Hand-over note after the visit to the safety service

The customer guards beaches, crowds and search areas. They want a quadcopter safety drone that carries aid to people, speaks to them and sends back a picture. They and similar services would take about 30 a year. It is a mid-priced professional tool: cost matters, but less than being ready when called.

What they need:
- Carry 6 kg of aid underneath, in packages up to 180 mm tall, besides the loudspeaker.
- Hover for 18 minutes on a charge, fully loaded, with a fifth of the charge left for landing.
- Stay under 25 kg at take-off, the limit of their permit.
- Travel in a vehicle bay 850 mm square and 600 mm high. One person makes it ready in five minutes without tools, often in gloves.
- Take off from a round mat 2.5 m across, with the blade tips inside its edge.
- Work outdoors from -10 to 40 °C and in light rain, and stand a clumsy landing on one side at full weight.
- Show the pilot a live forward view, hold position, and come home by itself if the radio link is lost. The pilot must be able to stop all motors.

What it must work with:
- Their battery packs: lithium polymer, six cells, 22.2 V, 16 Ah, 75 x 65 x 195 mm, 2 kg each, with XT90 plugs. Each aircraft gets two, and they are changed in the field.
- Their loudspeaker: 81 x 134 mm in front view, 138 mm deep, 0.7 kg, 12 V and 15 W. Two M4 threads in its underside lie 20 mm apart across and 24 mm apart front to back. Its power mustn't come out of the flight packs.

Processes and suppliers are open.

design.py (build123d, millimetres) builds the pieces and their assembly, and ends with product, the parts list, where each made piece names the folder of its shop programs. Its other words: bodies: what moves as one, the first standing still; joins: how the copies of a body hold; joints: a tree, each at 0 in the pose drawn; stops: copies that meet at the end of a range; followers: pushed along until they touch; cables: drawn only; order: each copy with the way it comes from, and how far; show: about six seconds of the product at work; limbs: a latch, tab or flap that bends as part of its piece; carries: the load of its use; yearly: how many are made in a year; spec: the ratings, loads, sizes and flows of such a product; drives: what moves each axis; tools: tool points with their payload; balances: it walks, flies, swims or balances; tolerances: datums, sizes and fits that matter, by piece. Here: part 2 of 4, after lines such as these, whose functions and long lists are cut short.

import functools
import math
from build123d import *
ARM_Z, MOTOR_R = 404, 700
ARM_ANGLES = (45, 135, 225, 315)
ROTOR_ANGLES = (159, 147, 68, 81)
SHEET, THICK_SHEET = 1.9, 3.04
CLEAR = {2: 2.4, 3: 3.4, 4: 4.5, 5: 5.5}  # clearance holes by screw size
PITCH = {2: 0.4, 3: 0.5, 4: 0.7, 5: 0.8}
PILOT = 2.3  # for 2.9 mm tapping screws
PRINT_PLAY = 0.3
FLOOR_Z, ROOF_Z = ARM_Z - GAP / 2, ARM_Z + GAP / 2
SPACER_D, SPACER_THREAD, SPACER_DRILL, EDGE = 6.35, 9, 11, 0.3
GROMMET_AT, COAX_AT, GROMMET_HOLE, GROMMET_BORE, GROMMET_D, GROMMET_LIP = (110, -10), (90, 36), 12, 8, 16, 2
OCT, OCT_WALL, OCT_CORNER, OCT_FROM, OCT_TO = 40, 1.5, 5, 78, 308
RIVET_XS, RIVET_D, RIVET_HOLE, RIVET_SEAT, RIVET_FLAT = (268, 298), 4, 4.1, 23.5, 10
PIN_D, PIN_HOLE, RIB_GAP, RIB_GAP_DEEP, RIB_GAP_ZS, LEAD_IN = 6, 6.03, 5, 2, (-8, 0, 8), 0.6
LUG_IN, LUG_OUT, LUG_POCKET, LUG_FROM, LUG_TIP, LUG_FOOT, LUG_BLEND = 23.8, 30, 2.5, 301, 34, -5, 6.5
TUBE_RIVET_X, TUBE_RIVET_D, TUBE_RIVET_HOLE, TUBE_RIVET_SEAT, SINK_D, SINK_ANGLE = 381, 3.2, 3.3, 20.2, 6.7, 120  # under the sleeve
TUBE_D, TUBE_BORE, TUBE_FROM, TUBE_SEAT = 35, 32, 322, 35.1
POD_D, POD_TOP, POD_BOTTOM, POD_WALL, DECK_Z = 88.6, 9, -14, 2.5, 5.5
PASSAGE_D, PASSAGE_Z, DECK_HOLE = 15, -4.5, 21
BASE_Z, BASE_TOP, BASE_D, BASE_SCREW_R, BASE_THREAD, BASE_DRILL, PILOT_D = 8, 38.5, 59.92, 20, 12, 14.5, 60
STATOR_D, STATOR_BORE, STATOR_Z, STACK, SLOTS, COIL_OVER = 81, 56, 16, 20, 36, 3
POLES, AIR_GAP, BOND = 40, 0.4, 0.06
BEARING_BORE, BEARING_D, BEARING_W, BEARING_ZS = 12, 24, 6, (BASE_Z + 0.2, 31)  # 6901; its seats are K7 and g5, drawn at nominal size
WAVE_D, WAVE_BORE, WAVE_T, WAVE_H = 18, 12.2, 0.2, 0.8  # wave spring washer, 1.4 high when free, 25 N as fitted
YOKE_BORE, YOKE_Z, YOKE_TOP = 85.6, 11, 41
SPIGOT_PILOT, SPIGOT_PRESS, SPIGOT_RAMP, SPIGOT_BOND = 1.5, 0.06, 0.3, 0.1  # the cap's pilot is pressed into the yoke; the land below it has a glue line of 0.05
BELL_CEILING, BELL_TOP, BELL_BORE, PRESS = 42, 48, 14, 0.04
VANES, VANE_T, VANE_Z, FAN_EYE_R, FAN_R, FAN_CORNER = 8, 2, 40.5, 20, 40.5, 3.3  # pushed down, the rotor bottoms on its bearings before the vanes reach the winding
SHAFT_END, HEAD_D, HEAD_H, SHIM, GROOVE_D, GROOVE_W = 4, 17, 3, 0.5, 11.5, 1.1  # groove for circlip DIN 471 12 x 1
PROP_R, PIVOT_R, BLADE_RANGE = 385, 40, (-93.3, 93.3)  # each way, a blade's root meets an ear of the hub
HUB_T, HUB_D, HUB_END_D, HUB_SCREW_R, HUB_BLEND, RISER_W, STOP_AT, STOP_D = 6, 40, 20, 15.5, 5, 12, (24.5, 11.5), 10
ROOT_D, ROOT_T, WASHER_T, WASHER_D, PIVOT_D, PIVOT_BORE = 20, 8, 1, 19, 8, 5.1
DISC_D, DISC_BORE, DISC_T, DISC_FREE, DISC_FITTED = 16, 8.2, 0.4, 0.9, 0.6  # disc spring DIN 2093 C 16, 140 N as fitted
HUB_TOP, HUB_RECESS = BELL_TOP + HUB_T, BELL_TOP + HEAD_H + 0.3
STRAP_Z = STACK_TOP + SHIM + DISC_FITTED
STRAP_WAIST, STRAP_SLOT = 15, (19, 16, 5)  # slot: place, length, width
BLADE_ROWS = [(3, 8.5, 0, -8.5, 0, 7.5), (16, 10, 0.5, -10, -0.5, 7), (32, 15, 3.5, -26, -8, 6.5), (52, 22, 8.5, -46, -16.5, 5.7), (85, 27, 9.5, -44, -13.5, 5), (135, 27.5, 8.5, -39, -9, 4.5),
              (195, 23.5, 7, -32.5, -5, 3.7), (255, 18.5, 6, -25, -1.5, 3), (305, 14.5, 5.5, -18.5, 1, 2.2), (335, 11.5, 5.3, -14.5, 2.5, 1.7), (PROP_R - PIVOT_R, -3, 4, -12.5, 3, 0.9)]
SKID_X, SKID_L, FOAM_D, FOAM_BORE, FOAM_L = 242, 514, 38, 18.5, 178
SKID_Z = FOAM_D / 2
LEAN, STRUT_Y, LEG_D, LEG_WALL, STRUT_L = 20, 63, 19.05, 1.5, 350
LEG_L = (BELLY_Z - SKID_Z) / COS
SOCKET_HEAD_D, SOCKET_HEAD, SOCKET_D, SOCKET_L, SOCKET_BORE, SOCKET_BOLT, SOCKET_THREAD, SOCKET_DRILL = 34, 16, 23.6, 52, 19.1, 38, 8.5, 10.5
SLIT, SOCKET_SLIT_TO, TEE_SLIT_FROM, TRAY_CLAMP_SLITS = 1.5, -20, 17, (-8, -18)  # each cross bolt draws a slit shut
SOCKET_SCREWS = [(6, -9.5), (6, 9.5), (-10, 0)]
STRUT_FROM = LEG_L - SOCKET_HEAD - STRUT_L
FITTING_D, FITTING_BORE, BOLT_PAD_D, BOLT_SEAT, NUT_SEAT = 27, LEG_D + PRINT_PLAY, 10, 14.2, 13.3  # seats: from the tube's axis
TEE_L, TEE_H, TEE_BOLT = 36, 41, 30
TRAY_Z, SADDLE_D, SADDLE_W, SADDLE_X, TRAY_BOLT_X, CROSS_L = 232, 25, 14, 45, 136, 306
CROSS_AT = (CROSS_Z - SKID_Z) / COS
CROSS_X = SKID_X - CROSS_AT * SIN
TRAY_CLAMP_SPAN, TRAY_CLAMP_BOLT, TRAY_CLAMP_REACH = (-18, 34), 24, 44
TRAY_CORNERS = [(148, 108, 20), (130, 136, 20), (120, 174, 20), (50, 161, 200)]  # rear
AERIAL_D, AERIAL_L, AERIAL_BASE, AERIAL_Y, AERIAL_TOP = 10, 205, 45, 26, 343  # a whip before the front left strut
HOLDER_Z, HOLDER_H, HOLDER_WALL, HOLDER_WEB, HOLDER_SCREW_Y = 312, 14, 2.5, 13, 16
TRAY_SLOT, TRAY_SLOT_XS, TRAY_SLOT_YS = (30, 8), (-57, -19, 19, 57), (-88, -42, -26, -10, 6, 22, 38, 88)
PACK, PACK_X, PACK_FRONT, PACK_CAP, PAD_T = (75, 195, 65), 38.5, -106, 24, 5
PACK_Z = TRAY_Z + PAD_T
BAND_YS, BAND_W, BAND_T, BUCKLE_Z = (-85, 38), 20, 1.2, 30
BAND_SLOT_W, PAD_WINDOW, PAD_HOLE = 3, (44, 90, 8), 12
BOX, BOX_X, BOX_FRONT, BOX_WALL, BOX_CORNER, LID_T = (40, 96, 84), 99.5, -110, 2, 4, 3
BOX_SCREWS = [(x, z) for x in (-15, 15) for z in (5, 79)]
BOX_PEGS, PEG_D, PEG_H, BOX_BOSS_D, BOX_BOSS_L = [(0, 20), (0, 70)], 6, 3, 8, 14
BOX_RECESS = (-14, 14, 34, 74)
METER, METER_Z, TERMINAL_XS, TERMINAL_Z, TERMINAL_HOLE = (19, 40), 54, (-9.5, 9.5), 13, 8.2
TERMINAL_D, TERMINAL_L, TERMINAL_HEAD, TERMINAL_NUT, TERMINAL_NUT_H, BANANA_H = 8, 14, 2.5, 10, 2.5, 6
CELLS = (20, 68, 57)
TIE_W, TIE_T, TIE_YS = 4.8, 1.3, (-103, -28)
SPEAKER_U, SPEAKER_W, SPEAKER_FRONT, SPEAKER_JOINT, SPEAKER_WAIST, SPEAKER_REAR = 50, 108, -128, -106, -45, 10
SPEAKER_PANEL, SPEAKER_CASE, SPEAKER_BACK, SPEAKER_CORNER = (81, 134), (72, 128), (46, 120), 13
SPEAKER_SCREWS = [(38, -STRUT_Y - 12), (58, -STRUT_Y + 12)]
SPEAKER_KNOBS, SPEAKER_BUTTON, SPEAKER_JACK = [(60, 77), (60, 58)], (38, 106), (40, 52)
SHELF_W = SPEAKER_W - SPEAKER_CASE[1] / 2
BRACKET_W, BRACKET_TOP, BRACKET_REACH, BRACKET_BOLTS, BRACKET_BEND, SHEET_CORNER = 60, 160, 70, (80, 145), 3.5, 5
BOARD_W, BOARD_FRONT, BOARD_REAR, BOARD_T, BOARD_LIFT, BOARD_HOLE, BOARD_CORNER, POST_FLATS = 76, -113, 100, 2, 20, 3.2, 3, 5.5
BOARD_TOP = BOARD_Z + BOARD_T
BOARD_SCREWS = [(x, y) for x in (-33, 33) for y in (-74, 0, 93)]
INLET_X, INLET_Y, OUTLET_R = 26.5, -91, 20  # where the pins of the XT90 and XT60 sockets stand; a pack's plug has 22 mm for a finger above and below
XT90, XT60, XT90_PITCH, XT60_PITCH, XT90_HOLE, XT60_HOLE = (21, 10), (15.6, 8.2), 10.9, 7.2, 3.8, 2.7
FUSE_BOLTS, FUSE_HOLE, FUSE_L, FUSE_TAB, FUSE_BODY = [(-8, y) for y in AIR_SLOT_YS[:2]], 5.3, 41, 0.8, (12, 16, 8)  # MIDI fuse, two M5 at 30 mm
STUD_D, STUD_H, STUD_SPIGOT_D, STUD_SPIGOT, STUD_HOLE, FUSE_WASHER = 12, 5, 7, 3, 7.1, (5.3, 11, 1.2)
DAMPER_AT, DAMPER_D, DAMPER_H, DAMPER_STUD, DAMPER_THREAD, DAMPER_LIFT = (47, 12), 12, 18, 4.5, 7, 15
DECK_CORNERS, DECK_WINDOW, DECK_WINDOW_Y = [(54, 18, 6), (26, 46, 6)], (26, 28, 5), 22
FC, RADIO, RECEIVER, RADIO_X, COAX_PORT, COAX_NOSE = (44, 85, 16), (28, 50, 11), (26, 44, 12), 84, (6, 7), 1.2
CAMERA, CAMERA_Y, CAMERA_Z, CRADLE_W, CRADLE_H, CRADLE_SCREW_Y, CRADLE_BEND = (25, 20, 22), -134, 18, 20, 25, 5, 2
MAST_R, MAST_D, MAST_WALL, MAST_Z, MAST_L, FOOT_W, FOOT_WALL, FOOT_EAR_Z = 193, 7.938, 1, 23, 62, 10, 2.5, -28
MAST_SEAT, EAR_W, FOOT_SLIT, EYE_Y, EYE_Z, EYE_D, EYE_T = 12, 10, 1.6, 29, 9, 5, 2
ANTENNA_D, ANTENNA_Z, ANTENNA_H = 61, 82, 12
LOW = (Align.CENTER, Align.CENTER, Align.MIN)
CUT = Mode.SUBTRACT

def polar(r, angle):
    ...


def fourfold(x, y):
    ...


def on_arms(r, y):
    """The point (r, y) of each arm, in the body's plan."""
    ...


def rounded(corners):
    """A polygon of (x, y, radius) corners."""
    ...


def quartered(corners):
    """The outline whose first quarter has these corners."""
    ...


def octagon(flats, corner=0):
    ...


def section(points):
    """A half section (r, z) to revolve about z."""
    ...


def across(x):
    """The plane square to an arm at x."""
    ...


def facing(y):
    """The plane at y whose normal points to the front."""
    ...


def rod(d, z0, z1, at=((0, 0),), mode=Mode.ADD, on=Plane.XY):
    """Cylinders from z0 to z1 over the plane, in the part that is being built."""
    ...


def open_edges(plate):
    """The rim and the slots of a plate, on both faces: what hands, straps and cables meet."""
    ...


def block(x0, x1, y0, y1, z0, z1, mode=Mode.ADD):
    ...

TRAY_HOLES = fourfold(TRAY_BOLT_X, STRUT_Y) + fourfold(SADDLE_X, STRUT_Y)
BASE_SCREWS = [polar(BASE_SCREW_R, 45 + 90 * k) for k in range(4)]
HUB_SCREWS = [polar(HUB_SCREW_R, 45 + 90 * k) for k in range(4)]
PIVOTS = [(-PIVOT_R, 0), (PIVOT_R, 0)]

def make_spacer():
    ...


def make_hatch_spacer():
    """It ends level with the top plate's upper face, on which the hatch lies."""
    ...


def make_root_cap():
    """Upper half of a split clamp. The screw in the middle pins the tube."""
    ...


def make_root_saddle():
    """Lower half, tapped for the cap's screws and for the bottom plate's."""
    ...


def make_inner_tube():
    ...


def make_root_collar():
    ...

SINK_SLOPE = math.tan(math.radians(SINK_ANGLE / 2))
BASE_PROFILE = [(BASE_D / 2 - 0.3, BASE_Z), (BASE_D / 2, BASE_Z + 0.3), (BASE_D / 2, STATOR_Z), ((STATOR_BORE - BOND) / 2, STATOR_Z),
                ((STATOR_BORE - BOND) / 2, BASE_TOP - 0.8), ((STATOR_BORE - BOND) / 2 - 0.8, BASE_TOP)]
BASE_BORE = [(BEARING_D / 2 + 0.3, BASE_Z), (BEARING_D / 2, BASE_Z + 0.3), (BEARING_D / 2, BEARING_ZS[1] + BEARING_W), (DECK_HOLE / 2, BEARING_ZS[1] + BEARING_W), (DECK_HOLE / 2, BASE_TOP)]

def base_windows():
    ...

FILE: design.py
def make_motor_base():
    with BuildPart() as base:
        revolve(section(BASE_PROFILE + BASE_BORE[::-1]), Axis.Z)
        extrude(base_windows(), BASE_TOP, dir=(0, 0, 1), mode=CUT)
        rod(4, BASE_Z, BASE_Z + BASE_THREAD, BASE_SCREWS, CUT)
        rod(4 - PITCH[4], BASE_Z, BASE_Z + BASE_DRILL, BASE_SCREWS, CUT)
    return base.part


DISTANCE_L, DISTANCE_D = BEARING_ZS[1] - BEARING_ZS[0] - BEARING_W, BEARING_D - 0.2


def make_bearing_spacer():
    with BuildPart() as spacer:
        rod(DISTANCE_D, 0, DISTANCE_L)
        chamfer(spacer.faces().sort_by(Axis.Z)[-1].edges(), EDGE)
        rod(DECK_HOLE, 0, DISTANCE_L, mode=CUT)
    return spacer.part


def make_wave_washer():
    """Preloads both bearings, and takes up what their widths and the groove's place stray."""
    wave = (WAVE_H - WAVE_T) / 2
    edges = [Edge.make_spline([(*polar(d / 2, a), wave + wave * math.cos(math.radians(3 * a))) for a in range(0, 360, 10)], periodic=True) for d in (WAVE_BORE, WAVE_D)]
    with BuildPart() as washer:
        extrude(Face.make_surface_from_curves(*edges), WAVE_T, dir=(0, 0, 1))
    return washer.part


def make_bearing_inner():
    with BuildPart() as ring:
        rod(15.8, 0, BEARING_W)
        rod(BEARING_BORE, 0, BEARING_W, mode=CUT)
    return ring.part


def make_bearing_outer():
    with BuildPart() as ring:
        rod(BEARING_D, 0, BEARING_W)
        rod(16, 0, BEARING_W, mode=CUT)
        for z in (0, BEARING_W - 0.3):  # the shields lie behind the faces
            rod(20.4, z, z + 0.3, mode=CUT)
    return ring.part


def make_stator_stack():
    with BuildPart() as stack:
        with BuildSketch():
            Circle(STATOR_BORE / 2 + 2.5)
            with PolarLocations(STATOR_D / 2 - 6, SLOTS):
                Rectangle(11, 2.4)
            with PolarLocations(STATOR_D / 2 - 0.5, SLOTS):
                Rectangle(1.2, 5.4)
            Circle(STATOR_D / 2, mode=Mode.INTERSECT)
            Circle(STATOR_BORE / 2, mode=CUT)
        extrude(amount=STACK)
    return stack.part


def make_stator_winding():
    inner = STATOR_BORE / 2 + 3
    with BuildPart() as coil:
        with BuildSketch(across(inner)):
            with Locations((0, STACK / 2)):
                SlotOverall(STACK + 2 * COIL_OVER, 5.2, rotation=90)
                Rectangle(2.4, STACK, mode=CUT)
        extrude(amount=8)
    with BuildPart() as winding:
        rod(2 * inner + 7, -COIL_OVER - 0.6, -COIL_OVER + 1)  # the links between the coils
        rod(2 * inner + 2, -COIL_OVER - 0.6, 0, mode=CUT)
        with PolarLocations(0, SLOTS):
            add(coil.part)
    return winding.part


def make_magnet_ring():
    with BuildPart() as ring:
        with BuildSketch():
            Circle((YOKE_BORE - BOND) / 2)
            Circle(STATOR_D / 2 + AIR_GAP, mode=CUT)
            with PolarLocations(STATOR_D / 2 + AIR_GAP, POLES):
                Rectangle(3, 1.1, mode=CUT)
        extrude(amount=STACK)
    return ring.part


YOKE_PROFILE = [(POD_D / 2, YOKE_Z), (POD_D / 2, YOKE_TOP)]
YOKE_INSIDE = [(YOKE_BORE / 2 + 0.3, YOKE_TOP), (YOKE_BORE / 2, YOKE_TOP - 0.3), (YOKE_BORE / 2, YOKE_Z)]


def make_rotor_yoke():
    with BuildPart() as yoke:
        revolve(section(YOKE_PROFILE + YOKE_INSIDE), Axis.Z)
    return yoke.part


SPIGOT_R, SPIGOT_Z = (YOKE_BORE + SPIGOT_PRESS) / 2, STATOR_Z + STACK
BOND_R, BOND_TO = (YOKE_BORE - SPIGOT_BOND) / 2, YOKE_TOP - SPIGOT_PILOT - SPIGOT_RAMP
BELL_SPIGOT = [(BOND_R - 0.3, SPIGOT_Z), (BOND_R, SPIGOT_Z + 0.5), (BOND_R, BOND_TO), (SPIGOT_R, BOND_TO + SPIGOT_RAMP), (SPIGOT_R, YOKE_TOP), (POD_D / 2, YOKE_TOP)]
BELL_CROWN = [(POD_D / 2, BELL_CEILING - 0.5), (POD_D / 2 - 2.5, BELL_CEILING + 2), (HUB_D / 2 + 1, BELL_TOP - 1), (HUB_D / 2, BELL_TOP)]
BELL_INSIDE = [(SPIGOT_R - 1.8, SPIGOT_Z), (SPIGOT_R - 1.8, VANE_Z), (FAN_EYE_R, VANE_Z), (FAN_EYE_R, BELL_CEILING), (BELL_BORE / 2, BELL_CEILING), (BELL_BORE / 2, BELL_TOP)]


def fan_cell():
    """The room between two vanes, about x."""
    with BuildSketch() as cell:
        Circle(FAN_R)
        apex, flank = VANE_T / 2 / math.sin(math.pi / VANES), polar(POD_D, 180 / VANES)
        Polygon((apex, 0), (apex + flank[0], -flank[1]), (apex + flank[0], flank[1]), align=None, mode=Mode.INTERSECT)
        fillet(cell.vertices().filter_by(lambda v: abs(v.Y) > 0.01 or v.X < FAN_EYE_R), FAN_CORNER)
    return cell.sketch


def make_bell_cap():
    """Its vanes draw about 1.7 litres of air a second from the pod, and drive it down through the windings and out under the yoke.

    The yoke is bonded on the spigot's knurled land, which carries the torque from frost to running heat; the pilot centres it, and the shoulder squares it.
    """
    cell = Plane.XY.offset(VANE_Z) * fan_cell()
    with BuildPart() as cap:
        revolve(section(BELL_SPIGOT + BELL_CROWN + BELL_INSIDE[::-1]), Axis.Z)
        for k in range(VANES):
            extrude(Rot(0, 0, 360 * k / VANES) * cell, BELL_CEILING - VANE_Z, dir=(0, 0, 1), mode=CUT)
        rod(4, BELL_CEILING, BELL_TOP, HUB_SCREWS, CUT)
    return cap.part


WAVE_Z = BEARING_ZS[1] + BEARING_W
SHOULDER_Z, GROOVE_Z = WAVE_Z + WAVE_H + SHIM, BEARING_ZS[0] - SHIM - GROOVE_W
SHAFT_PROFILE = [(BEARING_BORE / 2 - 0.5, SHAFT_END), (BEARING_BORE / 2, SHAFT_END + 0.5), (BEARING_BORE / 2, SHOULDER_Z), ((BELL_BORE + PRESS) / 2 - 0.2, SHOULDER_Z),
                 ((BELL_BORE + PRESS) / 2, SHOULDER_Z + 0.6), ((BELL_BORE + PRESS) / 2, BELL_TOP), (HEAD_D / 2 - 0.03, BELL_TOP), (HEAD_D / 2 - 0.03, BELL_TOP + HEAD_H)]
SHAFT_BORE = 5


def make_motor_shaft():
    with BuildPart() as shaft:
        revolve(section([(SHAFT_BORE / 2, SHAFT_END), *SHAFT_PROFILE, (SHAFT_BORE / 2, BELL_TOP + HEAD_H)]), Axis.Z)
        revolve(section([(r, z) for r, z in ((GROOVE_D / 2, GROOVE_Z), (HEAD_D, GROOVE_Z), (HEAD_D, GROOVE_Z + GROOVE_W), (GROOVE_D / 2, GROOVE_Z + GROOVE_W))]), Axis.Z, mode=CUT)
    return shaft.part


def make_circlip():
    r = GROOVE_D / 2
    with BuildPart() as clip:
        with BuildSketch():
            with Locations((0, 0.36)):
                Circle(r + 1.44)
            with Locations((0, -r - 0.6)):
                Rectangle(10.1, 6)
            Circle(r + 3.3, mode=Mode.INTERSECT)
            Circle(r, mode=CUT)
            Rectangle(3.3, 2 * r, align=(Align.CENTER, Align.MAX), mode=CUT)
            with Locations((-3.35, -6.5), (3.35, -6.5)):
                Circle(0.85, mode=CUT)
        extrude(amount=1)
    return clip.part


# ---- Propeller
def hub_outline():
    with BuildSketch() as outline:
        Circle(HUB_D / 2)
        SlotCenterToCenter(2 * PIVOT_R, HUB_END_D)
        with Locations((0, -STOP_AT[1]), (0, STOP_AT[1])):
            SlotCenterToCenter(2 * STOP_AT[0], STOP_D)
        fillet([v for v in outline.vertices() if abs(v.Y) > 1 and abs(v.X) < PIVOT_R - 1 and abs(abs(v.X) - STOP_AT[0]) > 1], HUB_BLEND)
    return outline.sketch


def hub_riser():
    """Carries the strap. Its four ears are the blades' stops."""
    with BuildSketch() as riser:
        Rectangle(2 * STOP_AT[0], RISER_W)
        with Locations((-STOP_AT[0], 0), (STOP_AT[0], 0)):
            SlotCenterToCenter(2 * STOP_AT[1], STOP_D, rotation=90)
        fillet([v for v in riser.vertices() if abs(abs(v.Y) - RISER_W / 2) < 0.01], HUB_BLEND)
    return riser.sketch


def make_blade_hub():
    """Motor face: four M4 on PCD 31 round a 17 mm pilot."""
    with BuildPart() as hub:
        extrude(Plane.XY.offset(BELL_TOP) * hub_outline(), HUB_T)
        extrude(Plane.XY.offset(HUB_TOP) * hub_riser(), STRAP_Z - HUB_TOP)
        rod(HEAD_D, BELL_TOP, HUB_RECESS, mode=CUT)
        rod(CLEAR[4], BELL_TOP, HUB_TOP, HUB_SCREWS, CUT)
        rod(5, BELL_TOP, HUB_TOP, PIVOTS, CUT)
    return hub.part


def strap_outline():
    with BuildSketch() as outline:
        Rectangle(2 * PIVOT_R, STRAP_WAIST)
        with Locations(*PIVOTS, (0, 0)):
            Circle(HUB_END_D / 2)
        fillet([v for v in outline.vertices() if abs(abs(v.Y) - STRAP_WAIST / 2) < 0.01], 15)
        with Locations((-STRAP_SLOT[0], 0), (STRAP_SLOT[0], 0)):
            SlotOverall(*STRAP_SLOT[1:], mode=CUT)
    return outline.sketch


def make_blade_strap():
    """Its close holes take half of each blade's pull, 1.7 kN at most, so that the screws are in double shear."""
    with BuildPart() as strap:
        extrude(strap_outline(), THICK_SHEET)
        rod(PIVOT_BORE, 0, THICK_SHEET, PIVOTS, CUT)
    return strap.part


PIVOT_L, PIVOT_BUSH_R = STRAP_Z - HUB_TOP, PIVOT_D / 2 - 0.03
PIVOT_PROFILE = [(PIVOT_BUSH_R - EDGE, PIVOT_L), (PIVOT_BUSH_R, PIVOT_L - EDGE), (PIVOT_BUSH_R, EDGE), (PIVOT_BUSH_R - EDGE, 0)]


def make_blade_bush():
    with BuildPart() as bush:
        revolve(section([(PIVOT_BORE / 2, PIVOT_L), *PIVOT_PROFILE, (PIVOT_BORE / 2, 0)]), Axis.Z)
    return bush.part


def make_blade_washer():
    with BuildPart() as washer:
        rod(WASHER_D, 0, WASHER_T)
        rod(PIVOT_D + 0.3, 0, WASHER_T, mode=CUT)
    return washer.part


def make_blade_spring():
    """Nips the blade between its washers to a drag of 0.15 N m, twice what its weight asks. It is drawn unloaded, into the strap."""
    with BuildPart() as disc:
        revolve(section([(DISC_BORE / 2, 0), (DISC_D / 2, DISC_FREE - DISC_T), (DISC_D / 2, DISC_FREE), (DISC_BORE / 2, DISC_T)]), Axis.Z)
    return disc.part


def aerofoil(row, hand):
    """A cambered section, which turns into an oval toward the root."""
    x, y0, z0, y1, z1, thick = row
    wing = min(1, (x - 3) / 42)
    nose, tail = Vector(x, hand * y0, z0), Vector(x, hand * y1, z1)
    up = Vector(0, -hand * (z0 - z1), y0 - y1).normalized()
    sides = []
    for side in (1, -1):
        points = []
        for k in range(9):
            t = (1 - math.cos(math.pi * k / 8)) / 2
            half = thick * math.sqrt(t * (1 - t)) * (1 + wing * (0.3 - 0.9 * t))
            points.append(nose + (tail - nose) * t + up * (side * half + wing * 0.14 * (y0 - y1) * t * (1 - t)))
        sides.append(Edge.make_spline(points[::side], parameters=list(range(9))))
    return Wire(sides)


def faired(rows):
    """Rows at a quarter and three quarters of each span, so that the loft runs without ripples."""
    inner = [[p + (q - p) * t for p, q in zip(a, b)] for a, b in zip(rows, rows[1:]) for t in (0.25, 0.75)]
    return [rows[0], *inner[1:-1], rows[-1]]


def blade(hand):
    with BuildPart() as part:
        add(Solid.make_loft([aerofoil(row, hand) for row in faired(BLADE_ROWS)]))
        rod(ROOT_D, -ROOT_T / 2, ROOT_T / 2)
        rod(PIVOT_D, -ROOT_T, ROOT_T, mode=CUT)
    return part.part


def make_blade_ccw():
    return blade(1)


def make_blade_cw():
    return blade(-1)


# ---- Undercarriage
SOCKET_PROFILE = [(SOCKET_D / 2 - 0.5, -SOCKET_L), (SOCKET_D / 2, -SOCKET_L + 0.5), (SOCKET_D / 2, -SOCKET_HEAD - 3), (SOCKET_HEAD_D / 2, -SOCKET_HEAD + 1), (SOCKET_HEAD_D / 2, 7)]
SOCKET_INSIDE = [(SOCKET_BORE / 2 + 0.5, -SOCKET_L), (SOCKET_BORE / 2, -SOCKET_L + 0.5), (SOCKET_BORE / 2, -SOCKET_HEAD), (0, -SOCKET_HEAD)]
SOCKET_FACE = Plane.XY.rotated((0, LEAN, 0))


def make_leg_socket():
    with BuildPart() as socket:
        revolve(section([*SOCKET_PROFILE, (0, 7), *SOCKET_INSIDE[::-1]]), Axis.Z)
        split(bisect_by=SOCKET_FACE, keep=Keep.BOTTOM)
        rod(4, -SOCKET_THREAD, 0, SOCKET_SCREWS, CUT, SOCKET_FACE)
        rod(4 - PITCH[4], -SOCKET_DRILL, 0, SOCKET_SCREWS, CUT, SOCKET_FACE)
        rod(CLEAR[4], -SOCKET_D, SOCKET_D, [(0, -SOCKET_BOLT)], CUT, Plane.XZ)
        block(-SOCKET_D, SOCKET_D, -SLIT / 2, SLIT / 2, -SOCKET_L, SOCKET_SLIT_TO, CUT)
    return socket.part


def leg_tube(z0, z1, holes_x=(), holes_y=()):
    with BuildPart() as tube:
        rod(LEG_D, z0, z1)
        rod(LEG_D - 2 * LEG_WALL, z0, z1, mode=CUT)
        for plane, holes in ((Plane.YZ, holes_x), (Plane.XZ, holes_y)):
            if holes:
                rod(CLEAR[4], -LEG_D, LEG_D, [(0, z) for z in holes], CUT, plane)
    return tube.part


STRUT_HOLES = (TEE_BOLT, CROSS_AT + TRAY_CLAMP_BOLT, LEG_L - SOCKET_BOLT)
SKID_HOLES = (-STRUT_Y, STRUT_Y)
CROSS_HOLES = (-TRAY_BOLT_X, -SADDLE_X, SADDLE_X, TRAY_BOLT_X)


def make_strut():
    return leg_tube(STRUT_FROM, STRUT_FROM + STRUT_L, holes_y=STRUT_HOLES)


def make_payload_strut():
    return leg_tube(STRUT_FROM, STRUT_FROM + STRUT_L, BRACKET_BOLTS, STRUT_HOLES)


def make_skid():
    return leg_tube(-SKID_L / 2, SKID_L / 2, SKID_HOLES)


def make_cross_tube():
    return leg_tube(-CROSS_L / 2, CROSS_L / 2, CROSS_HOLES)


def make_skid_foam():
    with BuildPart() as foam:
        rod(FOAM_D, 0, FOAM_L)
        rod(FOAM_BORE, 0, FOAM_L, mode=CUT)
    return foam.part


def make_skid_plug():
    with BuildPart() as plug:
        rod(LEG_D, 0, 2)
        fillet(plug.faces().sort_by(Axis.Z)[-1].edges(), 1)
        rod(LEG_D - 2 * LEG_WALL - 2, -11, 0)
        for z in (-9.6, -7.2, -4.8, -2.4):
            rod(LEG_D - 2 * LEG_WALL + 0.1, z, z + 0.9)
        rod(LEG_D - 2 * LEG_WALL - 4.4, -11, 0, mode=CUT)
    return plug.part


def mouth(plane):
    """Lead-in of a fitting's bore, which ends at the plane's origin."""
    with Locations(plane.offset(-LEAD_IN)):
        Cone(FITTING_BORE / 2, FITTING_BORE / 2 + LEAD_IN, LEAD_IN, align=LOW, mode=CUT)


def make_skid_tee():
    with BuildPart() as tee:
        rod(FITTING_D + 0.6, -TEE_L / 2, TEE_L / 2, on=Plane.XZ)
        rod(FITTING_D - 0.6, 0, TEE_H)
        rod(BOLT_PAD_D, -BOLT_SEAT, BOLT_SEAT, [(0, TEE_BOLT)], on=Plane.XZ)
        rod(BOLT_PAD_D, -BOLT_SEAT, BOLT_SEAT, on=Plane.YZ)
        rod(FITTING_BORE, -TEE_L, TEE_L, mode=CUT, on=Plane.XZ)
        rod(FITTING_BORE, STRUT_FROM, TEE_H, mode=CUT)
        for plane in (Plane.XY.offset(TEE_H), Plane.XZ.offset(TEE_L / 2), Plane.ZX.offset(TEE_L / 2)):
            mouth(plane)
        rod(CLEAR[4], -BOLT_SEAT, BOLT_SEAT, [(0, TEE_BOLT)], CUT, Plane.XZ)
        rod(CLEAR[4], -FITTING_D, FITTING_D, mode=CUT, on=Plane.YZ)
        block(-FITTING_D, FITTING_D, -SLIT / 2, SLIT / 2, TEE_SLIT_FROM, TEE_H, CUT)
        block(-SLIT / 2, SLIT / 2, -TEE_L, TEE_L, -FITTING_D, 0, CUT)
    return tee.part

def make_tray_clamp():
    """Joins a cross tube, along -x, to the leaning strut."""
    strut, bolt = Plane.XY.rotated((0, -LEAN, 0)), [(TRAY_BOLT_X - CROSS_X, 0)]
    side = Plane(strut.location * Plane.XZ.location)
    with BuildPart() as clamp:
        rod(FITTING_D - 0.6, *TRAY_CLAMP_SPAN, on=strut)
        rod(SADDLE_D - 0.4, -TRAY_CLAMP_REACH, 0, on=Plane.YZ)
        rod(BOLT_PAD_D + 2, -NUT_SEAT, SADDLE_D / 2, bolt)
        rod(BOLT_PAD_D, -BOLT_SEAT, BOLT_SEAT, [(0, TRAY_CLAMP_BOLT)], on=side)
        rod(FITTING_BORE, -60, 60, mode=CUT, on=strut)
        rod(FITTING_BORE, -TRAY_CLAMP_REACH, CROSS_L / 2 - CROSS_X, mode=CUT, on=Plane.YZ)
        for plane in (strut.offset(TRAY_CLAMP_SPAN[1]), Plane.ZY.offset(TRAY_CLAMP_REACH)):
            mouth(plane)
        rod(CLEAR[4], -SADDLE_D, SADDLE_D / 2, bolt, CUT)
        rod(CLEAR[4], -BOLT_SEAT, BOLT_SEAT, [(0, TRAY_CLAMP_BOLT)], CUT, side)
        with Locations(strut.location * Pos(0, 0, TRAY_CLAMP_SLITS[0])):
            Box(FITTING_D, SLIT, TRAY_CLAMP_REACH, align=(Align.MIN, Align.CENTER, Align.MIN), mode=CUT)
        block(-TRAY_CLAMP_REACH, TRAY_CLAMP_SLITS[1], -SADDLE_D, SADDLE_D, -SLIT / 2, SLIT / 2, CUT)
    return clamp.part


def make_tray_saddle():
    """A flat seat on a round tube, for the middle of the tray and for the payload bracket"""
    with BuildPart() as saddle:
        rod(SADDLE_D - 0.4, -SADDLE_W / 2, SADDLE_W / 2, on=Plane.YZ)
        block(-SADDLE_W / 2, SADDLE_W / 2, -9, 9, 0, SADDLE_D / 2)
        rod(BOLT_PAD_D, -NUT_SEAT, 0)
        rod(FITTING_BORE, -SADDLE_W, SADDLE_W, mode=CUT, on=Plane.YZ)
        mouth(Plane.YZ.offset(SADDLE_W / 2))
        mouth(Plane.ZY.offset(SADDLE_W / 2))
        rod(CLEAR[4], -SADDLE_D, SADDLE_D, mode=CUT)
        block(-SADDLE_W, SADDLE_W, 0, SADDLE_D, -SLIT / 2, SLIT / 2, CUT)
    return saddle.part


def make_aerial_holder():
    """One screw pinches both the strut and the whip."""
    with BuildPart() as holder:
        with BuildSketch():
            Circle(FITTING_BORE / 2 + HOLDER_WALL)
            with Locations((0, -AERIAL_Y)):
                Circle(AERIAL_D / 2 + HOLDER_WALL)
            Rectangle(HOLDER_WEB, AERIAL_Y, align=(Align.CENTER, Align.MAX))
            Circle((LEG_D + 0.1) / 2, mode=CUT)
            with Locations((0, -AERIAL_Y)):
                Circle((AERIAL_D + 0.1) / 2, mode=CUT)
            Rectangle(SLIT, AERIAL_Y, align=(Align.CENTER, Align.MAX), mode=CUT)
        extrude(amount=HOLDER_H / 2, both=True)
        rod(3.2, 0, HOLDER_WEB, [(-HOLDER_SCREW_Y, 0)], CUT, Plane.YZ)
        rod(PILOT, -HOLDER_WEB, 0, [(-HOLDER_SCREW_Y, 0)], CUT, Plane.YZ)
    return holder.part


def make_aerial():
    r = AERIAL_D / 2
    with BuildPart() as aerial:
        revolve(Plane.XZ * rounded([(0, 0, 0), (r - 2, 0, 0), (r - 2, -8, 0), (r, -10, 0), (r, -AERIAL_BASE, 0), (r - 0.6, -AERIAL_BASE - 2, 0), (r - 1.5, -AERIAL_L, 3), (0, -AERIAL_L, 0)]), Axis.Z)
    return aerial.part


BAND_X = PACK_X + PACK[0] / 2 + BAND_T / 2
TIE_XS = [BOX_X + s * (BOX[0] + TIE_T) / 2 for s in (-1, 1)]


def battery_tray_blank():
    with BuildSketch() as blank:
        add(quartered(TRAY_CORNERS))
        with Locations(*[(x, y) for x in TRAY_SLOT_XS for y in TRAY_SLOT_YS]):
            SlotOverall(*TRAY_SLOT, mode=CUT)
        with Locations(*[(s * BAND_X, y) for s in (-1, 1) for y in BAND_YS]):
            SlotOverall(BAND_W + 4, BAND_SLOT_W, rotation=90, mode=CUT)
        with Locations(*[(x, y) for x in TIE_XS for y in TIE_YS]):
            SlotOverall(TIE_W + 3.4, BAND_SLOT_W, rotation=90, mode=CUT)
        with Locations(*TRAY_HOLES):
            Circle(CLEAR[4] / 2, mode=CUT)
        with Locations(*[(BOX_X + x, BOX_FRONT + y) for x, y in BOX_PEGS]):
            Circle((PEG_D + PRINT_PLAY) / 2, mode=CUT)
    return blank.sketch


def make_battery_tray():
    with BuildPart() as tray:
        extrude(battery_tray_blank(), SHEET)
        chamfer(open_edges(tray), EDGE)
    return tray.part


def make_battery_pad():
    """Grip pad under the packs"""
    with BuildPart() as pad:
        with BuildSketch():
            with Locations((0, PACK_FRONT + PACK[1] / 2)):
                RectangleRounded(2 * BAND_X - 8, PACK[1] - 10, 8)
            with Locations(*fourfold(SADDLE_X, STRUT_Y)):
                Circle(PAD_HOLE / 2, mode=CUT)
            with Locations((-PACK_X, 0), (PACK_X, 0)):
                RectangleRounded(*PAD_WINDOW, mode=CUT)
        extrude(amount=PAD_T)
    return pad.part


# ---- Load
def make_pack():
    with BuildPart() as pack:
        with BuildSketch(facing(PACK[1])):
            with Locations((0, PACK[2] / 2)):
                RectangleRounded(PACK[0], PACK[2], 5)
        extrude(amount=PACK[1] - PACK_CAP)
        fillet(pack.faces().sort_by(Axis.Y)[-1].edges(), 3)
    return pack.part


def make_pack_end():
    """The padded end that covers the cells' tabs."""
    with BuildPart() as end:
        with BuildSketch(facing(PACK_CAP)):
            with Locations((0, PACK[2] / 2)):
                RectangleRounded(PACK[0], PACK[2], 5)
        extrude(amount=PACK_CAP)
        fillet(end.faces().sort_by(Axis.Y)[0].edges(), 3)
        with BuildSketch(facing(2)):  # the shrink sleeve's opening
            with Locations((0, PACK[2] / 2 - 4)):
                RectangleRounded(PACK[0] - 14, PACK[2] - 20, 16)
        extrude(amount=2, mode=CUT)
    return end.part


def band(width, height, corner, wide, thick, head):
    """A strap drawn round a width x height bundle that stands on z = 0, with its buckle or head at (x, z, length, height)."""
    with BuildPart() as strap:
        with BuildSketch(Plane.XZ):
            for grow, mode in ((thick, Mode.ADD), (0, CUT)):
                w = width / 2 + grow
                add(rounded([(-w, -grow, 0.1 + grow), (w, -grow, 0.1 + grow), (w, height + grow, corner + grow), (-w, height + grow, corner + grow)]), mode=mode)
        extrude(amount=wide / 2, both=True)
        x, z, length, tall = head
        block(x, x + length, -wide / 2 - 1.2 * thick, wide / 2 + 1.2 * thick, z, z + tall)
    return strap.part


def make_pack_strap():
    height = SHEET + PAD_T + PACK[2]
    return band(2 * BAND_X - BAND_T, height, 5, BAND_W, BAND_T, (BAND_T / 2 - BAND_X - 4, BUCKLE_Z, 4, 16))


def make_box_tie():
    return band(BOX[0], SHEET + BOX[2], BOX_CORNER, TIE_W, TIE_T, (-4, -5.6, 8, 5.6))


def box_outline(inset=0):
    with BuildSketch() as outline:
        with Locations((0, BOX[2] / 2)):
            RectangleRounded(BOX[0] - 2 * inset, BOX[2] - 2 * inset, BOX_CORNER - inset)
    return outline.sketch


def make_battery_box():
    """Case of the 12 V payload battery, open at the rear."""
    with BuildPart() as case:
        extrude(facing(BOX[1]) * box_outline(), BOX[1])
        chamfer(case.faces().sort_by(Axis.Y)[0].edges(), 1)
        extrude(facing(BOX[1]) * box_outline(BOX_WALL), BOX[1] - BOX_WALL, mode=CUT)
        rod(BOX_BOSS_D, -BOX[1], BOX_BOSS_L - BOX[1], BOX_SCREWS, on=Plane.XZ)
        rod(PILOT, -BOX[1], BOX_BOSS_L - BOX_WALL - BOX[1], BOX_SCREWS, CUT, Plane.XZ)
        with Locations((0, 0, METER_Z)):
            Box(METER[0] + 2 * PRINT_PLAY, 2 * BOX_WALL, METER[1] + 2 * PRINT_PLAY, mode=CUT)
        with BuildSketch(facing(BOX_WALL)):  # pockets keep the terminals' nuts from turning
            with Locations((0, TERMINAL_Z)):
                Rectangle(BOX[0] - BOX_WALL, TERMINAL_NUT + 6)
            with Locations(*[(x, TERMINAL_Z) for x in TERMINAL_XS]):
                RegularPolygon(TERMINAL_NUT / 2 + PRINT_PLAY, 6, major_radius=False, rotation=30, mode=CUT)
        extrude(amount=-TERMINAL_NUT_H)
        rod(TERMINAL_HOLE, -BOX_WALL, 0, [(x, TERMINAL_Z) for x in TERMINAL_XS], CUT, Plane.XZ)
        rod(PEG_D, -PEG_H, 0, BOX_PEGS)
        chamfer(case.edges().group_by(Axis.Z)[0], LEAD_IN)
        block(*BOX_RECESS, BOX[2] - 0.6, BOX[2], CUT)  # recess for a label
    return case.part


def make_battery_box_lid():
    with BuildPart() as lid:
        extrude(facing(LID_T) * box_outline(), LID_T)
        block(-BOX[0] / 2 + BOX_WALL + PRINT_PLAY, BOX[0] / 2 - BOX_WALL - PRINT_PLAY, -1.5, 0, 11, BOX[2] - 11)  # pilot
        rod(3.2, -LID_T, 0, BOX_SCREWS, CUT, Plane.XZ)
    return lid.part


def make_payload_cells():
    with BuildPart() as cells:
        with BuildSketch(facing(CELLS[1])):
            with Locations((0, CELLS[2] / 2)):
                RectangleRounded(CELLS[0], CELLS[2], 6)
        extrude(amount=CELLS[1])
    return cells.part


def make_voltmeter():
    with BuildPart() as meter:
        block(-METER[0] / 2, METER[0] / 2, 0, 12, -METER[1] / 2, METER[1] / 2)
        block(-METER[0] / 2 - 1.5, METER[0] / 2 + 1.5, -1.5, 0, -METER[1] / 2 - 1.5, METER[1] / 2 + 1.5)
        for z in (-12, 0, 12):  # three digits
            block(-7, 7, -1.5, -1.1, z - 4.5, z + 4.5, CUT)
        end = METER[1] / 2
        for s in (-1, 1):  # a spring catch at each end
            block(-3.5, 3.5, 0, 10.5, *sorted((s * (end - 2), s * end)), CUT)
            with BuildSketch(Plane.YZ):
                Polygon(*[(y, s * z) for y, z in ((BOX_WALL + 0.1, end - 0.8), (12, end - 0.8), (12, end), (7, end), (BOX_WALL + 0.1, end + 1))][::s], align=None)
            extrude(amount=3, both=True)
    return meter.part


def make_terminal():
    """Socket for a 4 mm plug, with an M8 x 0.75 neck and a solder tab."""
    with BuildPart() as terminal:
        rod(11, 0, TERMINAL_HEAD)
        chamfer(terminal.faces().sort_by(Axis.Z)[-1].edges(), 0.5)
        rod(TERMINAL_D, -TERMINAL_L, 0)
        block(-2.4, 2.4, -0.4, 0.4, -TERMINAL_L - 8, -TERMINAL_L)
        rod(4, 2 - TERMINAL_L, TERMINAL_HEAD, mode=CUT)
    return terminal.part


def make_terminal_nut():
    with BuildPart() as nut:
        extrude(Rot(0, 0, 30) * hex_socket(TERMINAL_NUT, -BOX_WALL, TERMINAL_NUT_H), TERMINAL_NUT_H)
        rod(TERMINAL_D + 0.04, -TERMINAL_L, 0, mode=CUT)
    return nut.part


def make_banana_plug():
    with BuildPart() as plug:
        rod(11, 0, BANANA_H)
        chamfer(plug.faces().sort_by(Axis.Z)[-1].edges(), 1)
        rod(4.04, -TERMINAL_L, 0)
    return plug.part


def speaker_section(size, y, shift=0):
    with BuildSketch(facing(y)) as outline:
        with Locations((SPEAKER_U + shift, SPEAKER_W)):
            RectangleRounded(*size, SPEAKER_CORNER)
    return outline.sketch


def make_speaker_case():
    top = SPEAKER_W + SPEAKER_CASE[1] / 2
    with BuildPart() as case:
        loft([speaker_section(SPEAKER_CASE, SPEAKER_JOINT, 4), speaker_section(SPEAKER_CASE, SPEAKER_WAIST, 4), speaker_section(SPEAKER_BACK, SPEAKER_REAR, 4)], ruled=True)
        fillet(case.faces().sort_by(Axis.Y)[-1].edges(), 6)
        with BuildSketch(Plane.XY.offset(top - 5)):  # battery door
            add(rounded([(33, -92, 3), (76, -92, 3), (70, -8, 3), (39, -8, 3)]))
        extrude(amount=5.5)
        with BuildSketch(facing(SPEAKER_REAR)):  # sound slots
            with Locations(*[(SPEAKER_U + 4, SPEAKER_W + 9 * k) for k in range(-5, 6)]):
                SlotOverall(24, 4)
        extrude(amount=3, mode=CUT)
        rod(4, SHELF_W, SHELF_W + 8, SPEAKER_SCREWS, CUT)
    return case.part


def make_speaker_panel():
    with BuildPart() as panel:
        extrude(speaker_section(SPEAKER_PANEL, SPEAKER_JOINT), SPEAKER_JOINT - SPEAKER_FRONT)
        fillet(panel.faces().sort_by(Axis.Y)[0].edges(), 3)
        extrude(speaker_section((SPEAKER_PANEL[0] - 12, SPEAKER_PANEL[1] - 12), SPEAKER_FRONT + 2), 2, mode=CUT)
        rod(4, -SPEAKER_FRONT - 10, -SPEAKER_FRONT, [SPEAKER_JACK, (24, 92), (24, 118)], CUT, Plane.XZ)  # sockets
        rod(9, -SPEAKER_FRONT - 2, -SPEAKER_FRONT + 1, [(40, 128), (58, 108), (58, 140)], on=Plane.XZ)  # keys
        rod(8, SPEAKER_W + SPEAKER_PANEL[1] / 2 - 6, SPEAKER_W + SPEAKER_PANEL[1], [(SPEAKER_U - 4, SPEAKER_FRONT + 9)], CUT)  # strap eye
    return panel.part


def make_speaker_knob():
    with BuildPart() as knob:
        rod(14, 0, 13, on=Plane.XZ)
        chamfer(knob.faces().sort_by(Axis.Y)[0].edges(), 1.5)
    return knob.part


def make_speaker_switch():
    with BuildPart() as switch:
        block(-5.5, 5.5, -5, 0, -4, 4)
        fillet(switch.faces().sort_by(Axis.Y)[0].edges(), 1)
    return switch.part


def make_speaker_tie():
    return band(SPEAKER_CASE[0], SPEAKER_CASE[1], SPEAKER_CORNER, TIE_W, TIE_T, (SPEAKER_CASE[0] / 2, SPEAKER_CASE[1] - 24, 5.6, 8))


def make_payload_bracket():
    inner, outer = (SADDLE_D / 2 + THICK_SHEET, SHELF_W), (SADDLE_D / 2, SHELF_W - THICK_SHEET)
    with BuildPart() as bracket:
        with BuildSketch(Plane.XZ):
            add(rounded([(*outer, BRACKET_BEND + THICK_SHEET), (BRACKET_REACH, outer[1], 0), (BRACKET_REACH, inner[1], 0), (*inner, BRACKET_BEND), (inner[0], BRACKET_TOP, 0), (outer[0], BRACKET_TOP, 0)]))
        extrude(amount=BRACKET_W / 2, both=True)
        fillet(bracket.edges().filter_by(Axis.X).group_by(Axis.Z)[-1] + bracket.edges().filter_by(Axis.Z).group_by(Axis.X)[-1], SHEET_CORNER)
        rod(CLEAR[4], 0, LEG_D, [(0, z) for z in BRACKET_BOLTS], CUT, Plane.YZ)
        rod(CLEAR[4], 0, SHELF_W, [(u, y + STRUT_Y) for u, y in SPEAKER_SCREWS], CUT)
    return bracket.part


# ---- Electrics
def make_power_board():
    with BuildPart() as board:
        with BuildSketch():
            with Locations((0, (BOARD_FRONT + BOARD_REAR) / 2)):
                RectangleRounded(BOARD_W, BOARD_REAR - BOARD_FRONT, BOARD_CORNER)
            with Locations(*BOARD_SCREWS):
                Circle(BOARD_HOLE / 2, mode=CUT)
            with Locations(*FUSE_BOLTS):
                Circle(STUD_HOLE / 2, mode=CUT)
            with Locations(*[(s * INLET_X + t * XT90_PITCH / 2, INLET_Y) for s in (-1, 1) for t in (-1, 1)]):
                Circle(XT90_HOLE / 2, mode=CUT)
            with Locations(*on_arms(OUTLET_R, -XT60_PITCH / 2), *on_arms(OUTLET_R, XT60_PITCH / 2)):
                Circle(XT60_HOLE / 2, mode=CUT)
        extrude(amount=BOARD_T)
    return board.part


def make_fuse():
    """It hangs under the board."""
    middle = (FUSE_BOLTS[0][0], sum(y for _, y in FUSE_BOLTS) / 2)
    with BuildPart() as fuse:
        with BuildSketch():
            with Locations(middle):
                RectangleRounded(FUSE_BODY[0], FUSE_L, 2)
            with Locations(*FUSE_BOLTS):
                Circle(FUSE_HOLE / 2, mode=CUT)
        extrude(amount=FUSE_TAB)
        with Locations((*middle, FUSE_TAB - FUSE_BODY[2])):
            Box(*FUSE_BODY, align=LOW)
    return fuse.part


STUD_PROFILE = [(STUD_SPIGOT_D / 2 - EDGE, STUD_SPIGOT), (STUD_SPIGOT_D / 2, STUD_SPIGOT - EDGE), (STUD_SPIGOT_D / 2, 0), (STUD_D / 2, 0), (STUD_D / 2, -STUD_H)]


def make_fuse_stud():
    """Soldered into the board, so that the fuse is clamped metal to metal, with no laminate under the screw."""
    with BuildPart() as stud:
        revolve(section([(0, STUD_SPIGOT), *STUD_PROFILE, (0, -STUD_H)]), Axis.Z)
        rod(5, -STUD_H, STUD_SPIGOT, mode=CUT)
    return stud.part


def make_post(length):
    with BuildPart() as post:
        rod(1.18 * POST_FLATS, 0, length)
        chamfer(post.edges().filter_by(GeomType.CIRCLE), 0.08 * POST_FLATS)
        extrude(Rot(0, 0, 30) * hex_socket(POST_FLATS, length, length), length, mode=Mode.INTERSECT)
        rod(3, 0, length, mode=CUT)
    return post.part


def make_grommet():
    with BuildPart() as grommet:
        for z in (0, -THICK_SHEET - GROMMET_LIP):
            rod(GROMMET_D, z, z + GROMMET_LIP)
        fillet(grommet.edges().filter_by(GeomType.CIRCLE), 0.4 * GROMMET_LIP)
        rod(GROMMET_HOLE, -THICK_SHEET, 0)
        rod(GROMMET_BORE, -THICK_SHEET - GROMMET_LIP, GROMMET_LIP, mode=CUT)
    return grommet.part


def make_lead_tie():
    """Drawn round a pair of leads. It is too big for the grommet, and takes the pull off the board's plug."""
    with BuildPart() as tie:
        with BuildSketch():
            SlotOverall(8, 5, rotation=90)
            with Locations((3.3, 0)):
                Rectangle(3.6, 5)
            SlotOverall(6, 3, rotation=90, mode=CUT)
        extrude(amount=2.5)
    return tie.part


def xt_outline(size, inset=0):
    """The keyed outline of an XT plug: two corners are cut off."""
    w, h = size[0] / 2 - inset, size[1] / 2 - inset
    return rounded([(-w, -h, 0.5), (w - 0.7 * h, -h, 0), (w, -0.3 * h, 0), (w, 0.3 * h, 0), (w - 0.7 * h, h, 0), (-w, h, 0.5)])


def make_xt90_inlet():
    with BuildPart() as inlet:
        extrude(across(-4) * xt_outline(XT90), 28)
        extrude(across(12) * xt_outline(XT90, 1), 12, mode=CUT)
        rod(4.5, 12, 22, [(s * XT90_PITCH / 2, 0) for s in (-1, 1)], on=across(0))
        rod(XT90_HOLE - 0.3, -XT90[1] / 2 - BOARD_T - 1, 0, [(0, s * XT90_PITCH / 2) for s in (-1, 1)])
    return inlet.part


def xt_plug(size, length, nose):
    with BuildPart() as plug:
        extrude(across(0) * xt_outline(size), length)
        extrude(across(length) * xt_outline(size, 1.1), nose)
        rod(0.43 * size[1], length, length + nose, [(s * 0.25 * size[0], 0) for s in (-1, 1)], CUT, across(0))
        for x in (3, 6, 9):  # grip ribs
            block(x, x + 1, -size[0] / 3, size[0] / 4, size[1] / 2 - 0.4, size[1], CUT)
    return plug.part


def make_xt90_plug():
    return xt_plug(XT90, 24, 11)


def make_xt60_lead_plug():
    return xt_plug(XT60, 24, 8)


def make_xt60_outlet():
    with BuildPart() as outlet:
        extrude(across(-2) * xt_outline(XT60), 10)
        extrude(across(8) * xt_outline(XT60, 1), 7.5)
        rod(XT60_HOLE - 0.3, -XT60[1] / 2 - BOARD_T - 1, 0, [(0, s * XT60_PITCH / 2) for s in (-1, 1)])
    return outlet.part


def make_xt60_plug():
    with BuildPart() as plug:
        extrude(across(8) * xt_outline(XT60), 22)
        extrude(across(8) * xt_outline(XT60, 1.02), 7.5, mode=CUT)  # grips the outlet's nose
    return plug.part


def make_balance_plug():
    with BuildPart() as plug:
        block(0, 30, -9, 9, 0, 6)
        fillet(plug.edges().filter_by(Axis.X), 1)
        for y in (-5, 5):  # keys
            block(22, 30, y - 0.5, y + 0.5, 6, 6.8)
    return plug.part


def make_controller_deck():
    with BuildPart() as deck:
        with BuildSketch():
            add(quartered(DECK_CORNERS))
            with Locations(*fourfold(*DAMPER_AT)):
                Circle(CLEAR[3] / 2, mode=CUT)
            with Locations((0, -DECK_WINDOW_Y), (0, DECK_WINDOW_Y)):
                RectangleRounded(*DECK_WINDOW, mode=CUT)
        extrude(amount=SHEET)
    return deck.part


def make_damper():
    with BuildPart() as damper:
        r = DAMPER_D / 2
        revolve(section([(0, 0), (r, 0), (r, 3), (r - 2, 6), (r, DAMPER_H - 8), (r, DAMPER_H), (0, DAMPER_H)]), Axis.Z)
        rod(3, -DAMPER_STUD, 0)
        rod(3, DAMPER_H - DAMPER_THREAD, DAMPER_H, mode=CUT)
    return damper.part


def module(size, ports, coax=0):
    """A cased electronics module with a row of sockets in each long side; a radio has its aerial's socket in one end."""
    with BuildPart() as case:
        with BuildSketch():
            RectangleRounded(size[0], size[1], 3)
        extrude(amount=size[2])
        chamfer(case.faces().sort_by(Axis.Z)[-1].edges(), 1)
        with Locations(*[(s * size[0] / 2, y, size[2] / 2) for s in (-1, 1) for y in ports]):
            Box(3, 8, 4, mode=CUT)
        if coax:
            rod(4, -COAX_NOSE, COAX_NOSE, [(coax * COAX_PORT[0], COAX_PORT[1])], on=facing(coax * size[1] / 2))
    return case.part


FC_PORTS = (-33, -22, -11, 0, 11, 22, 33)


def make_flight_controller():
    return module(FC, FC_PORTS)


def make_telemetry_radio():
    return module(RADIO, (0,), 1)


def make_receiver():
    return module(RECEIVER, (0,), -1)


def make_camera():
    w, d, h = CAMERA
    with BuildPart() as camera:
        Box(w, d, h)
        fillet(camera.edges().filter_by(Axis.Y), 1.5)
        rod(14, d / 2, d / 2 + 8, on=Plane.XZ)
        rod(9, d / 2 + 7, d / 2 + 8, mode=CUT, on=Plane.XZ)
        for x in (-w / 2, w / 2 - 5):
            rod(2, x, x + 5, mode=CUT, on=Plane.YZ)
    return camera.part


def make_camera_lens():
    with BuildPart() as lens:
        rod(9, CAMERA[1] / 2 + 7, CAMERA[1] / 2 + 8.4, on=Plane.XZ)
        fillet(lens.faces().sort_by(Axis.Y)[0].edges(), 1)
    return lens.part


def make_camera_cradle():
    a, b = CAMERA[0] / 2, CAMERA[0] / 2 + SHEET
    with BuildPart() as cradle:
        with BuildSketch(Plane.XZ):
            half = [(b, 0, CRADLE_BEND + SHEET), (b, CRADLE_H, 0), (a, CRADLE_H, 0), (a, SHEET, CRADLE_BEND)]
            add(rounded(half + [(-x, z, r) for x, z, r in reversed(half)]))
        extrude(amount=CRADLE_W / 2, both=True)
        fillet(cradle.edges().filter_by(Axis.X).group_by(Axis.Z)[-1], SHEET_CORNER)
        rod(CLEAR[3], 0, SHEET, [(0, s * CRADLE_SCREW_Y) for s in (-1, 1)], CUT)
        rod(CLEAR[2], -b, b, [(0, CAMERA_Z)], CUT, Plane.YZ)
    return cradle.part


def make_mast_foot():
    """A slit band on the inner tube, with the mast's socket and two eyes, one of which leads the antenna's cable."""
    with BuildPart() as foot:
        extrude(across(0) * octagon(OCT + 2 * FOOT_WALL, OCT_CORNER + FOOT_WALL), FOOT_W / 2, both=True)
        block(-FOOT_W / 2, FOOT_W / 2, -EAR_W / 2, EAR_W / 2, FOOT_EAR_Z - FOOT_W / 2, 0)
        rod(MAST_D + 2 * FOOT_WALL, OCT / 2 + 0.5, MAST_Z + MAST_SEAT)
        with BuildSketch(Plane.XY.offset(EYE_Z)):
            SlotCenterToCenter(2 * EYE_Y, FOOT_W, rotation=90)
            with Locations((0, -EYE_Y), (0, EYE_Y)):
                Circle(EYE_D / 2, mode=CUT)
        extrude(amount=EYE_T)
        extrude(across(0) * octagon(OCT + 0.1, OCT_CORNER), FOOT_W, both=True, mode=CUT)
        block(-FOOT_W, FOOT_W, -FOOT_SLIT / 2, FOOT_SLIT / 2, -OCT, 0, CUT)
        rod(MAST_D + PRINT_PLAY, MAST_Z, MAST_Z + MAST_SEAT, mode=CUT)
        rod(CLEAR[3], -EAR_W, EAR_W, [(0, FOOT_EAR_Z)], CUT, Plane.XZ)
    return foot.part


def make_mast():
    with BuildPart() as mast:
        rod(MAST_D, 0, MAST_L)
        rod(MAST_D - 2 * MAST_WALL, 0, MAST_L, mode=CUT)
    return mast.part


def make_antenna():
    r = ANTENNA_D / 2
    with BuildPart() as antenna:
        revolve(Plane.XZ * rounded([(0, -8, 0), (7, -8, 1), (8, 0, 2), (r, 0, 3), (r, ANTENNA_H - 3, 4), (r - 14, ANTENNA_H, 30), (0, ANTENNA_H, 0)]), Axis.Z)
        rod(MAST_D + 0.1, -8, MAST_Z + MAST_L - ANTENNA_Z, mode=CUT)
    return antenna.part


# ---- Standard parts
def hex_socket(flats, top, deep):
    with BuildSketch(Plane.XY.offset(top - deep)) as socket:
        RegularPolygon(flats / 2, 6, major_radius=False)
    return socket.sketch


def make_cap_screw(d, length):
    head, key = {2: (3.8, 1.5), 3: (5.5, 2.5), 4: (7, 3), 5: (8.5, 4)}[d]
    with BuildPart() as screw:
        revolve(section([(0, -length), (0.38 * d, -length), (d / 2, 0.12 * d - length), (d / 2, 0), (head / 2, 0), (head / 2, 0.9 * d), (head / 2 - 0.1 * d, d), (0, d)]), Axis.Z)
        extrude(hex_socket(key, d, 0.55 * d), d, mode=CUT)
    return screw.part


def dome(r, rim, top_r, top):
    """The section of a domed head that stands on z = 0."""
    with BuildSketch(Plane.XZ) as head:
        with BuildLine():
            Polyline((top_r, top), (0, top), (0, 0), (r, 0), (r, rim))
            RadiusArc((r, rim), (top_r, top), -1.2 * r)
        make_face()
    return head.sketch


def make_button_screw(d, length):
    key = {3: 2, 4: 2.5, 5: 3}[d]
    with BuildPart() as screw:
        revolve(section([(0, -length), (0.38 * d, -length), (d / 2, 0.12 * d - length), (d / 2, 0), (0, 0)]), Axis.Z)
        revolve(dome(0.95 * d, 0.08 * d, 0.42 * d, 0.55 * d), Axis.Z)
        extrude(hex_socket(key, 0.55 * d, 0.35 * d), d, mode=CUT)
    return screw.part


def make_tapping_screw(length):
    with BuildPart() as screw:
        revolve(section([(0, -length), (0.3, -length), (1.45, 2.3 - length), (1.45, 0), (0, 0)]), Axis.Z)
        revolve(dome(2.75, 1.4, 1.8, 2.4), Axis.Z)
        block(-1.4, 1.4, -0.35, 0.35, 1.1, 3, CUT)
        block(-0.35, 0.35, -1.4, 1.4, 1.1, 3, CUT)
    return screw.part


def make_lock_nut(d):
    flats, body, height = {3: (5.5, 2.4, 4), 4: (7, 3.2, 5), 5: (8, 4.7, 6.2)}[d]
    with BuildPart() as nut:
        extrude(hex_socket(flats, body, body), body)
        with Locations((0, 0, body)):
            Cone(0.47 * flats, 0.4 * flats, height - body, align=LOW)
        rod(d, 0, height, mode=CUT)
    return nut.part


def make_ring(bore, outside, thick):
    with BuildPart() as ring:
        rod(outside, 0, thick)
        rod(bore, 0, thick, mode=CUT)
    return ring.part


def make_hinge_pin():
    """Shoulder screw ISO 7379, 6 x 60 with M5: its ground shoulder fills both lugs and both bushes."""
    length, r = 2 * LUG_OUT, PIN_D / 2
    with BuildPart() as pin:
        revolve(section([(0, -9.5), (2, -9.5), (2.5, -9), (2.5, -2.4), (1.93, -2.4), (1.93, 0), (r - 0.1, 0), (r, 0.1), (r, length), (5, length), (5, length + 4.1), (4.6, length + 4.5), (0, length + 4.5)]), Axis.Z)
        extrude(hex_socket(3, length + 4.5, 2.4), 2.4, mode=CUT)
    return pin.part


# Blind rivets: body, length as set, grip, head, rim, crown, depth of the countersink, swollen end, mandrel
DOME_RIVET = (RIVET_D, 10, RIVET_SEAT - OCT / 2 + OCT_WALL, 8.4, 0.6, 1.7, 0, 5.8, 2.45)
SUNK_RIVET = (TUBE_RIVET_D, 7.5, TUBE_RIVET_SEAT - TUBE_BORE / 2, SINK_D, 0.15, 0.25, (SINK_D - TUBE_RIVET_D) / 2 / SINK_SLOPE, 4.6, 2)


def make_rivet(d, length, grip, head, rim, crown, sink, bulb, mandrel):
    with BuildPart() as rivet:
        with BuildSketch(Plane.XZ):
            with BuildLine():
                Polyline((head / 2, rim), (head / 2, 0), (d / 2, -sink), (d / 2, -grip))
                Spline((d / 2, -grip), (bulb / 2, -grip - 0.4 * d), (0.54 * d, -length), tangents=((1, 0), (-0.2, -1)))  # swollen by the mandrel
                Polyline((0.54 * d, -length), (mandrel / 2, -length), (mandrel / 2, crown))
                ThreePointArc((mandrel / 2, crown), (0.32 * head, rim + 0.72 * (crown - rim)), (head / 2, rim))
            make_face()
        revolve(axis=Axis.Z)
    return rivet.part


def make_rivet_mandrel(d, length, grip, head, rim, crown, sink, bulb, mandrel):
    with BuildPart() as stem:
        rod(mandrel, -length, 0.3 * crown)  # broken off inside the head
        rod(0.92 * d, -length - 0.4 * d, -length)
        fillet(stem.edges().group_by(Axis.Z)[0], 0.25 * d)
    return stem.part


# ---- Places
DOWN = Rot(180, 0, 0)
TO_X, TO_Y, TO_MINUS_X, TO_MINUS_Y = Rot(0, 90, 0), Rot(-90, 0, 0), Rot(0, -90, 0), Rot(90, 0, 0)  # turn z that way
ARMS = [Pos(0, 0, ARM_Z) * Rot(0, 0, a) for a in ARM_ANGLES]
PODS = [arm * Pos(MOTOR_R, 0, 0) for arm in ARMS]
ROTORS = [pod * Rot(0, 0, turn - a) for pod, turn, a in zip(PODS, ROTOR_ANGLES, ARM_ANGLES)]
BLADE_Z = HUB_TOP + WASHER_T + ROOT_T / 2
BLADES = [[rotor * Rot(0, 0, a) * Pos(PIVOT_R, 0, 0) for a in (0, 180)] for rotor in ROTORS]
MASTS = [arm * Pos(MAST_R, 0, 0) for arm in ARMS[2:]]
SIDES = [Rot(0, 0, a) * Pos(SKID_X, 0, SKID_Z) * Rot(0, -LEAN, 0) for a in (0, 180)]
LEGS = [side * Pos(0, y, 0) for side in SIDES for y in (-STRUT_Y, STRUT_Y)]  # front right, rear right, rear left, front left
LEG_FACES = [leg * turn for leg, turn in zip(LEGS, [Rot(0, 0, 0), Rot(0, 0, 180)] * 2)]  # -y points away from the tray's middle
OUTLETS = [Rot(0, 0, a) * Pos(OUTLET_R, 0, BOARD_TOP + XT60[1] / 2) for a in ARM_ANGLES]
INLETS = [Pos(s * INLET_X, INLET_Y, BOARD_TOP + XT90[1] / 2) * Rot(0, 0, -90) for s in (-1, 1)]
PACKS = [Pos(s * PACK_X, PACK_FRONT, PACK_Z) for s in (-1, 1)]
HANGING = Rot(0, 90, 0) * Rot(90, 0, 0)
PACK_PLUGS = [Pos(-72, -190, 112) * Rot(0, -14, 0) * HANGING, Pos(91, -190, 126) * HANGING]
BALANCE_PLUGS = [Pos(-22, -132, TRAY_Z) * Rot(0, 0, -72), Pos(28, -130, TRAY_Z) * Rot(0, 0, -100)]
LEAD_PLUGS = [Pos(-160, -36, 278) * Rot(0, 17, 0) * HANGING, Pos(152, -90, 312) * Rot(0, -42, 0) * HANGING]
BOX_AT = Pos(BOX_X, BOX_FRONT, TRAY_Z)
CAMERA_AT = Pos(0, CAMERA_Y, FLOOR_Z + CAMERA_Z)
RIVETS = [turn * Pos(x, 0, RIVET_SEAT) for turn in (Rot(0, 0, 0), TO_Y, TO_MINUS_Y) for x in RIVET_XS]
TUBE_RIVETS = [turn * Pos(TUBE_RIVET_X, 0, TUBE_RIVET_SEAT) for turn in (TO_Y, TO_MINUS_Y)]
AERIAL_LEGS = [LEG_FACES[3], LEG_FACES[1]]  # the receiver's, the telemetry radio's
LEG_BOLTS = ((TEE_BOLT, BOLT_SEAT), (STRUT_HOLES[1], BOLT_SEAT), (STRUT_HOLES[2], SOCKET_D / 2))  # height, half of the grip
BRACKET_SEATS = [LEGS[0] * Pos(0, 0, z) * TO_X for z in BRACKET_BOLTS]
TERMINALS = [BOX_AT * Pos(x, 0, TERMINAL_Z) * TO_MINUS_Y for x in TERMINAL_XS]

if __name__ == "__main__":
    spacer, hatch_spacer, root_saddle, root_cap, inner_tube, root_collar = make_spacer(), make_hatch_spacer(), make_root_saddle(), make_root_cap(), make_inner_tube(), make_root_collar()
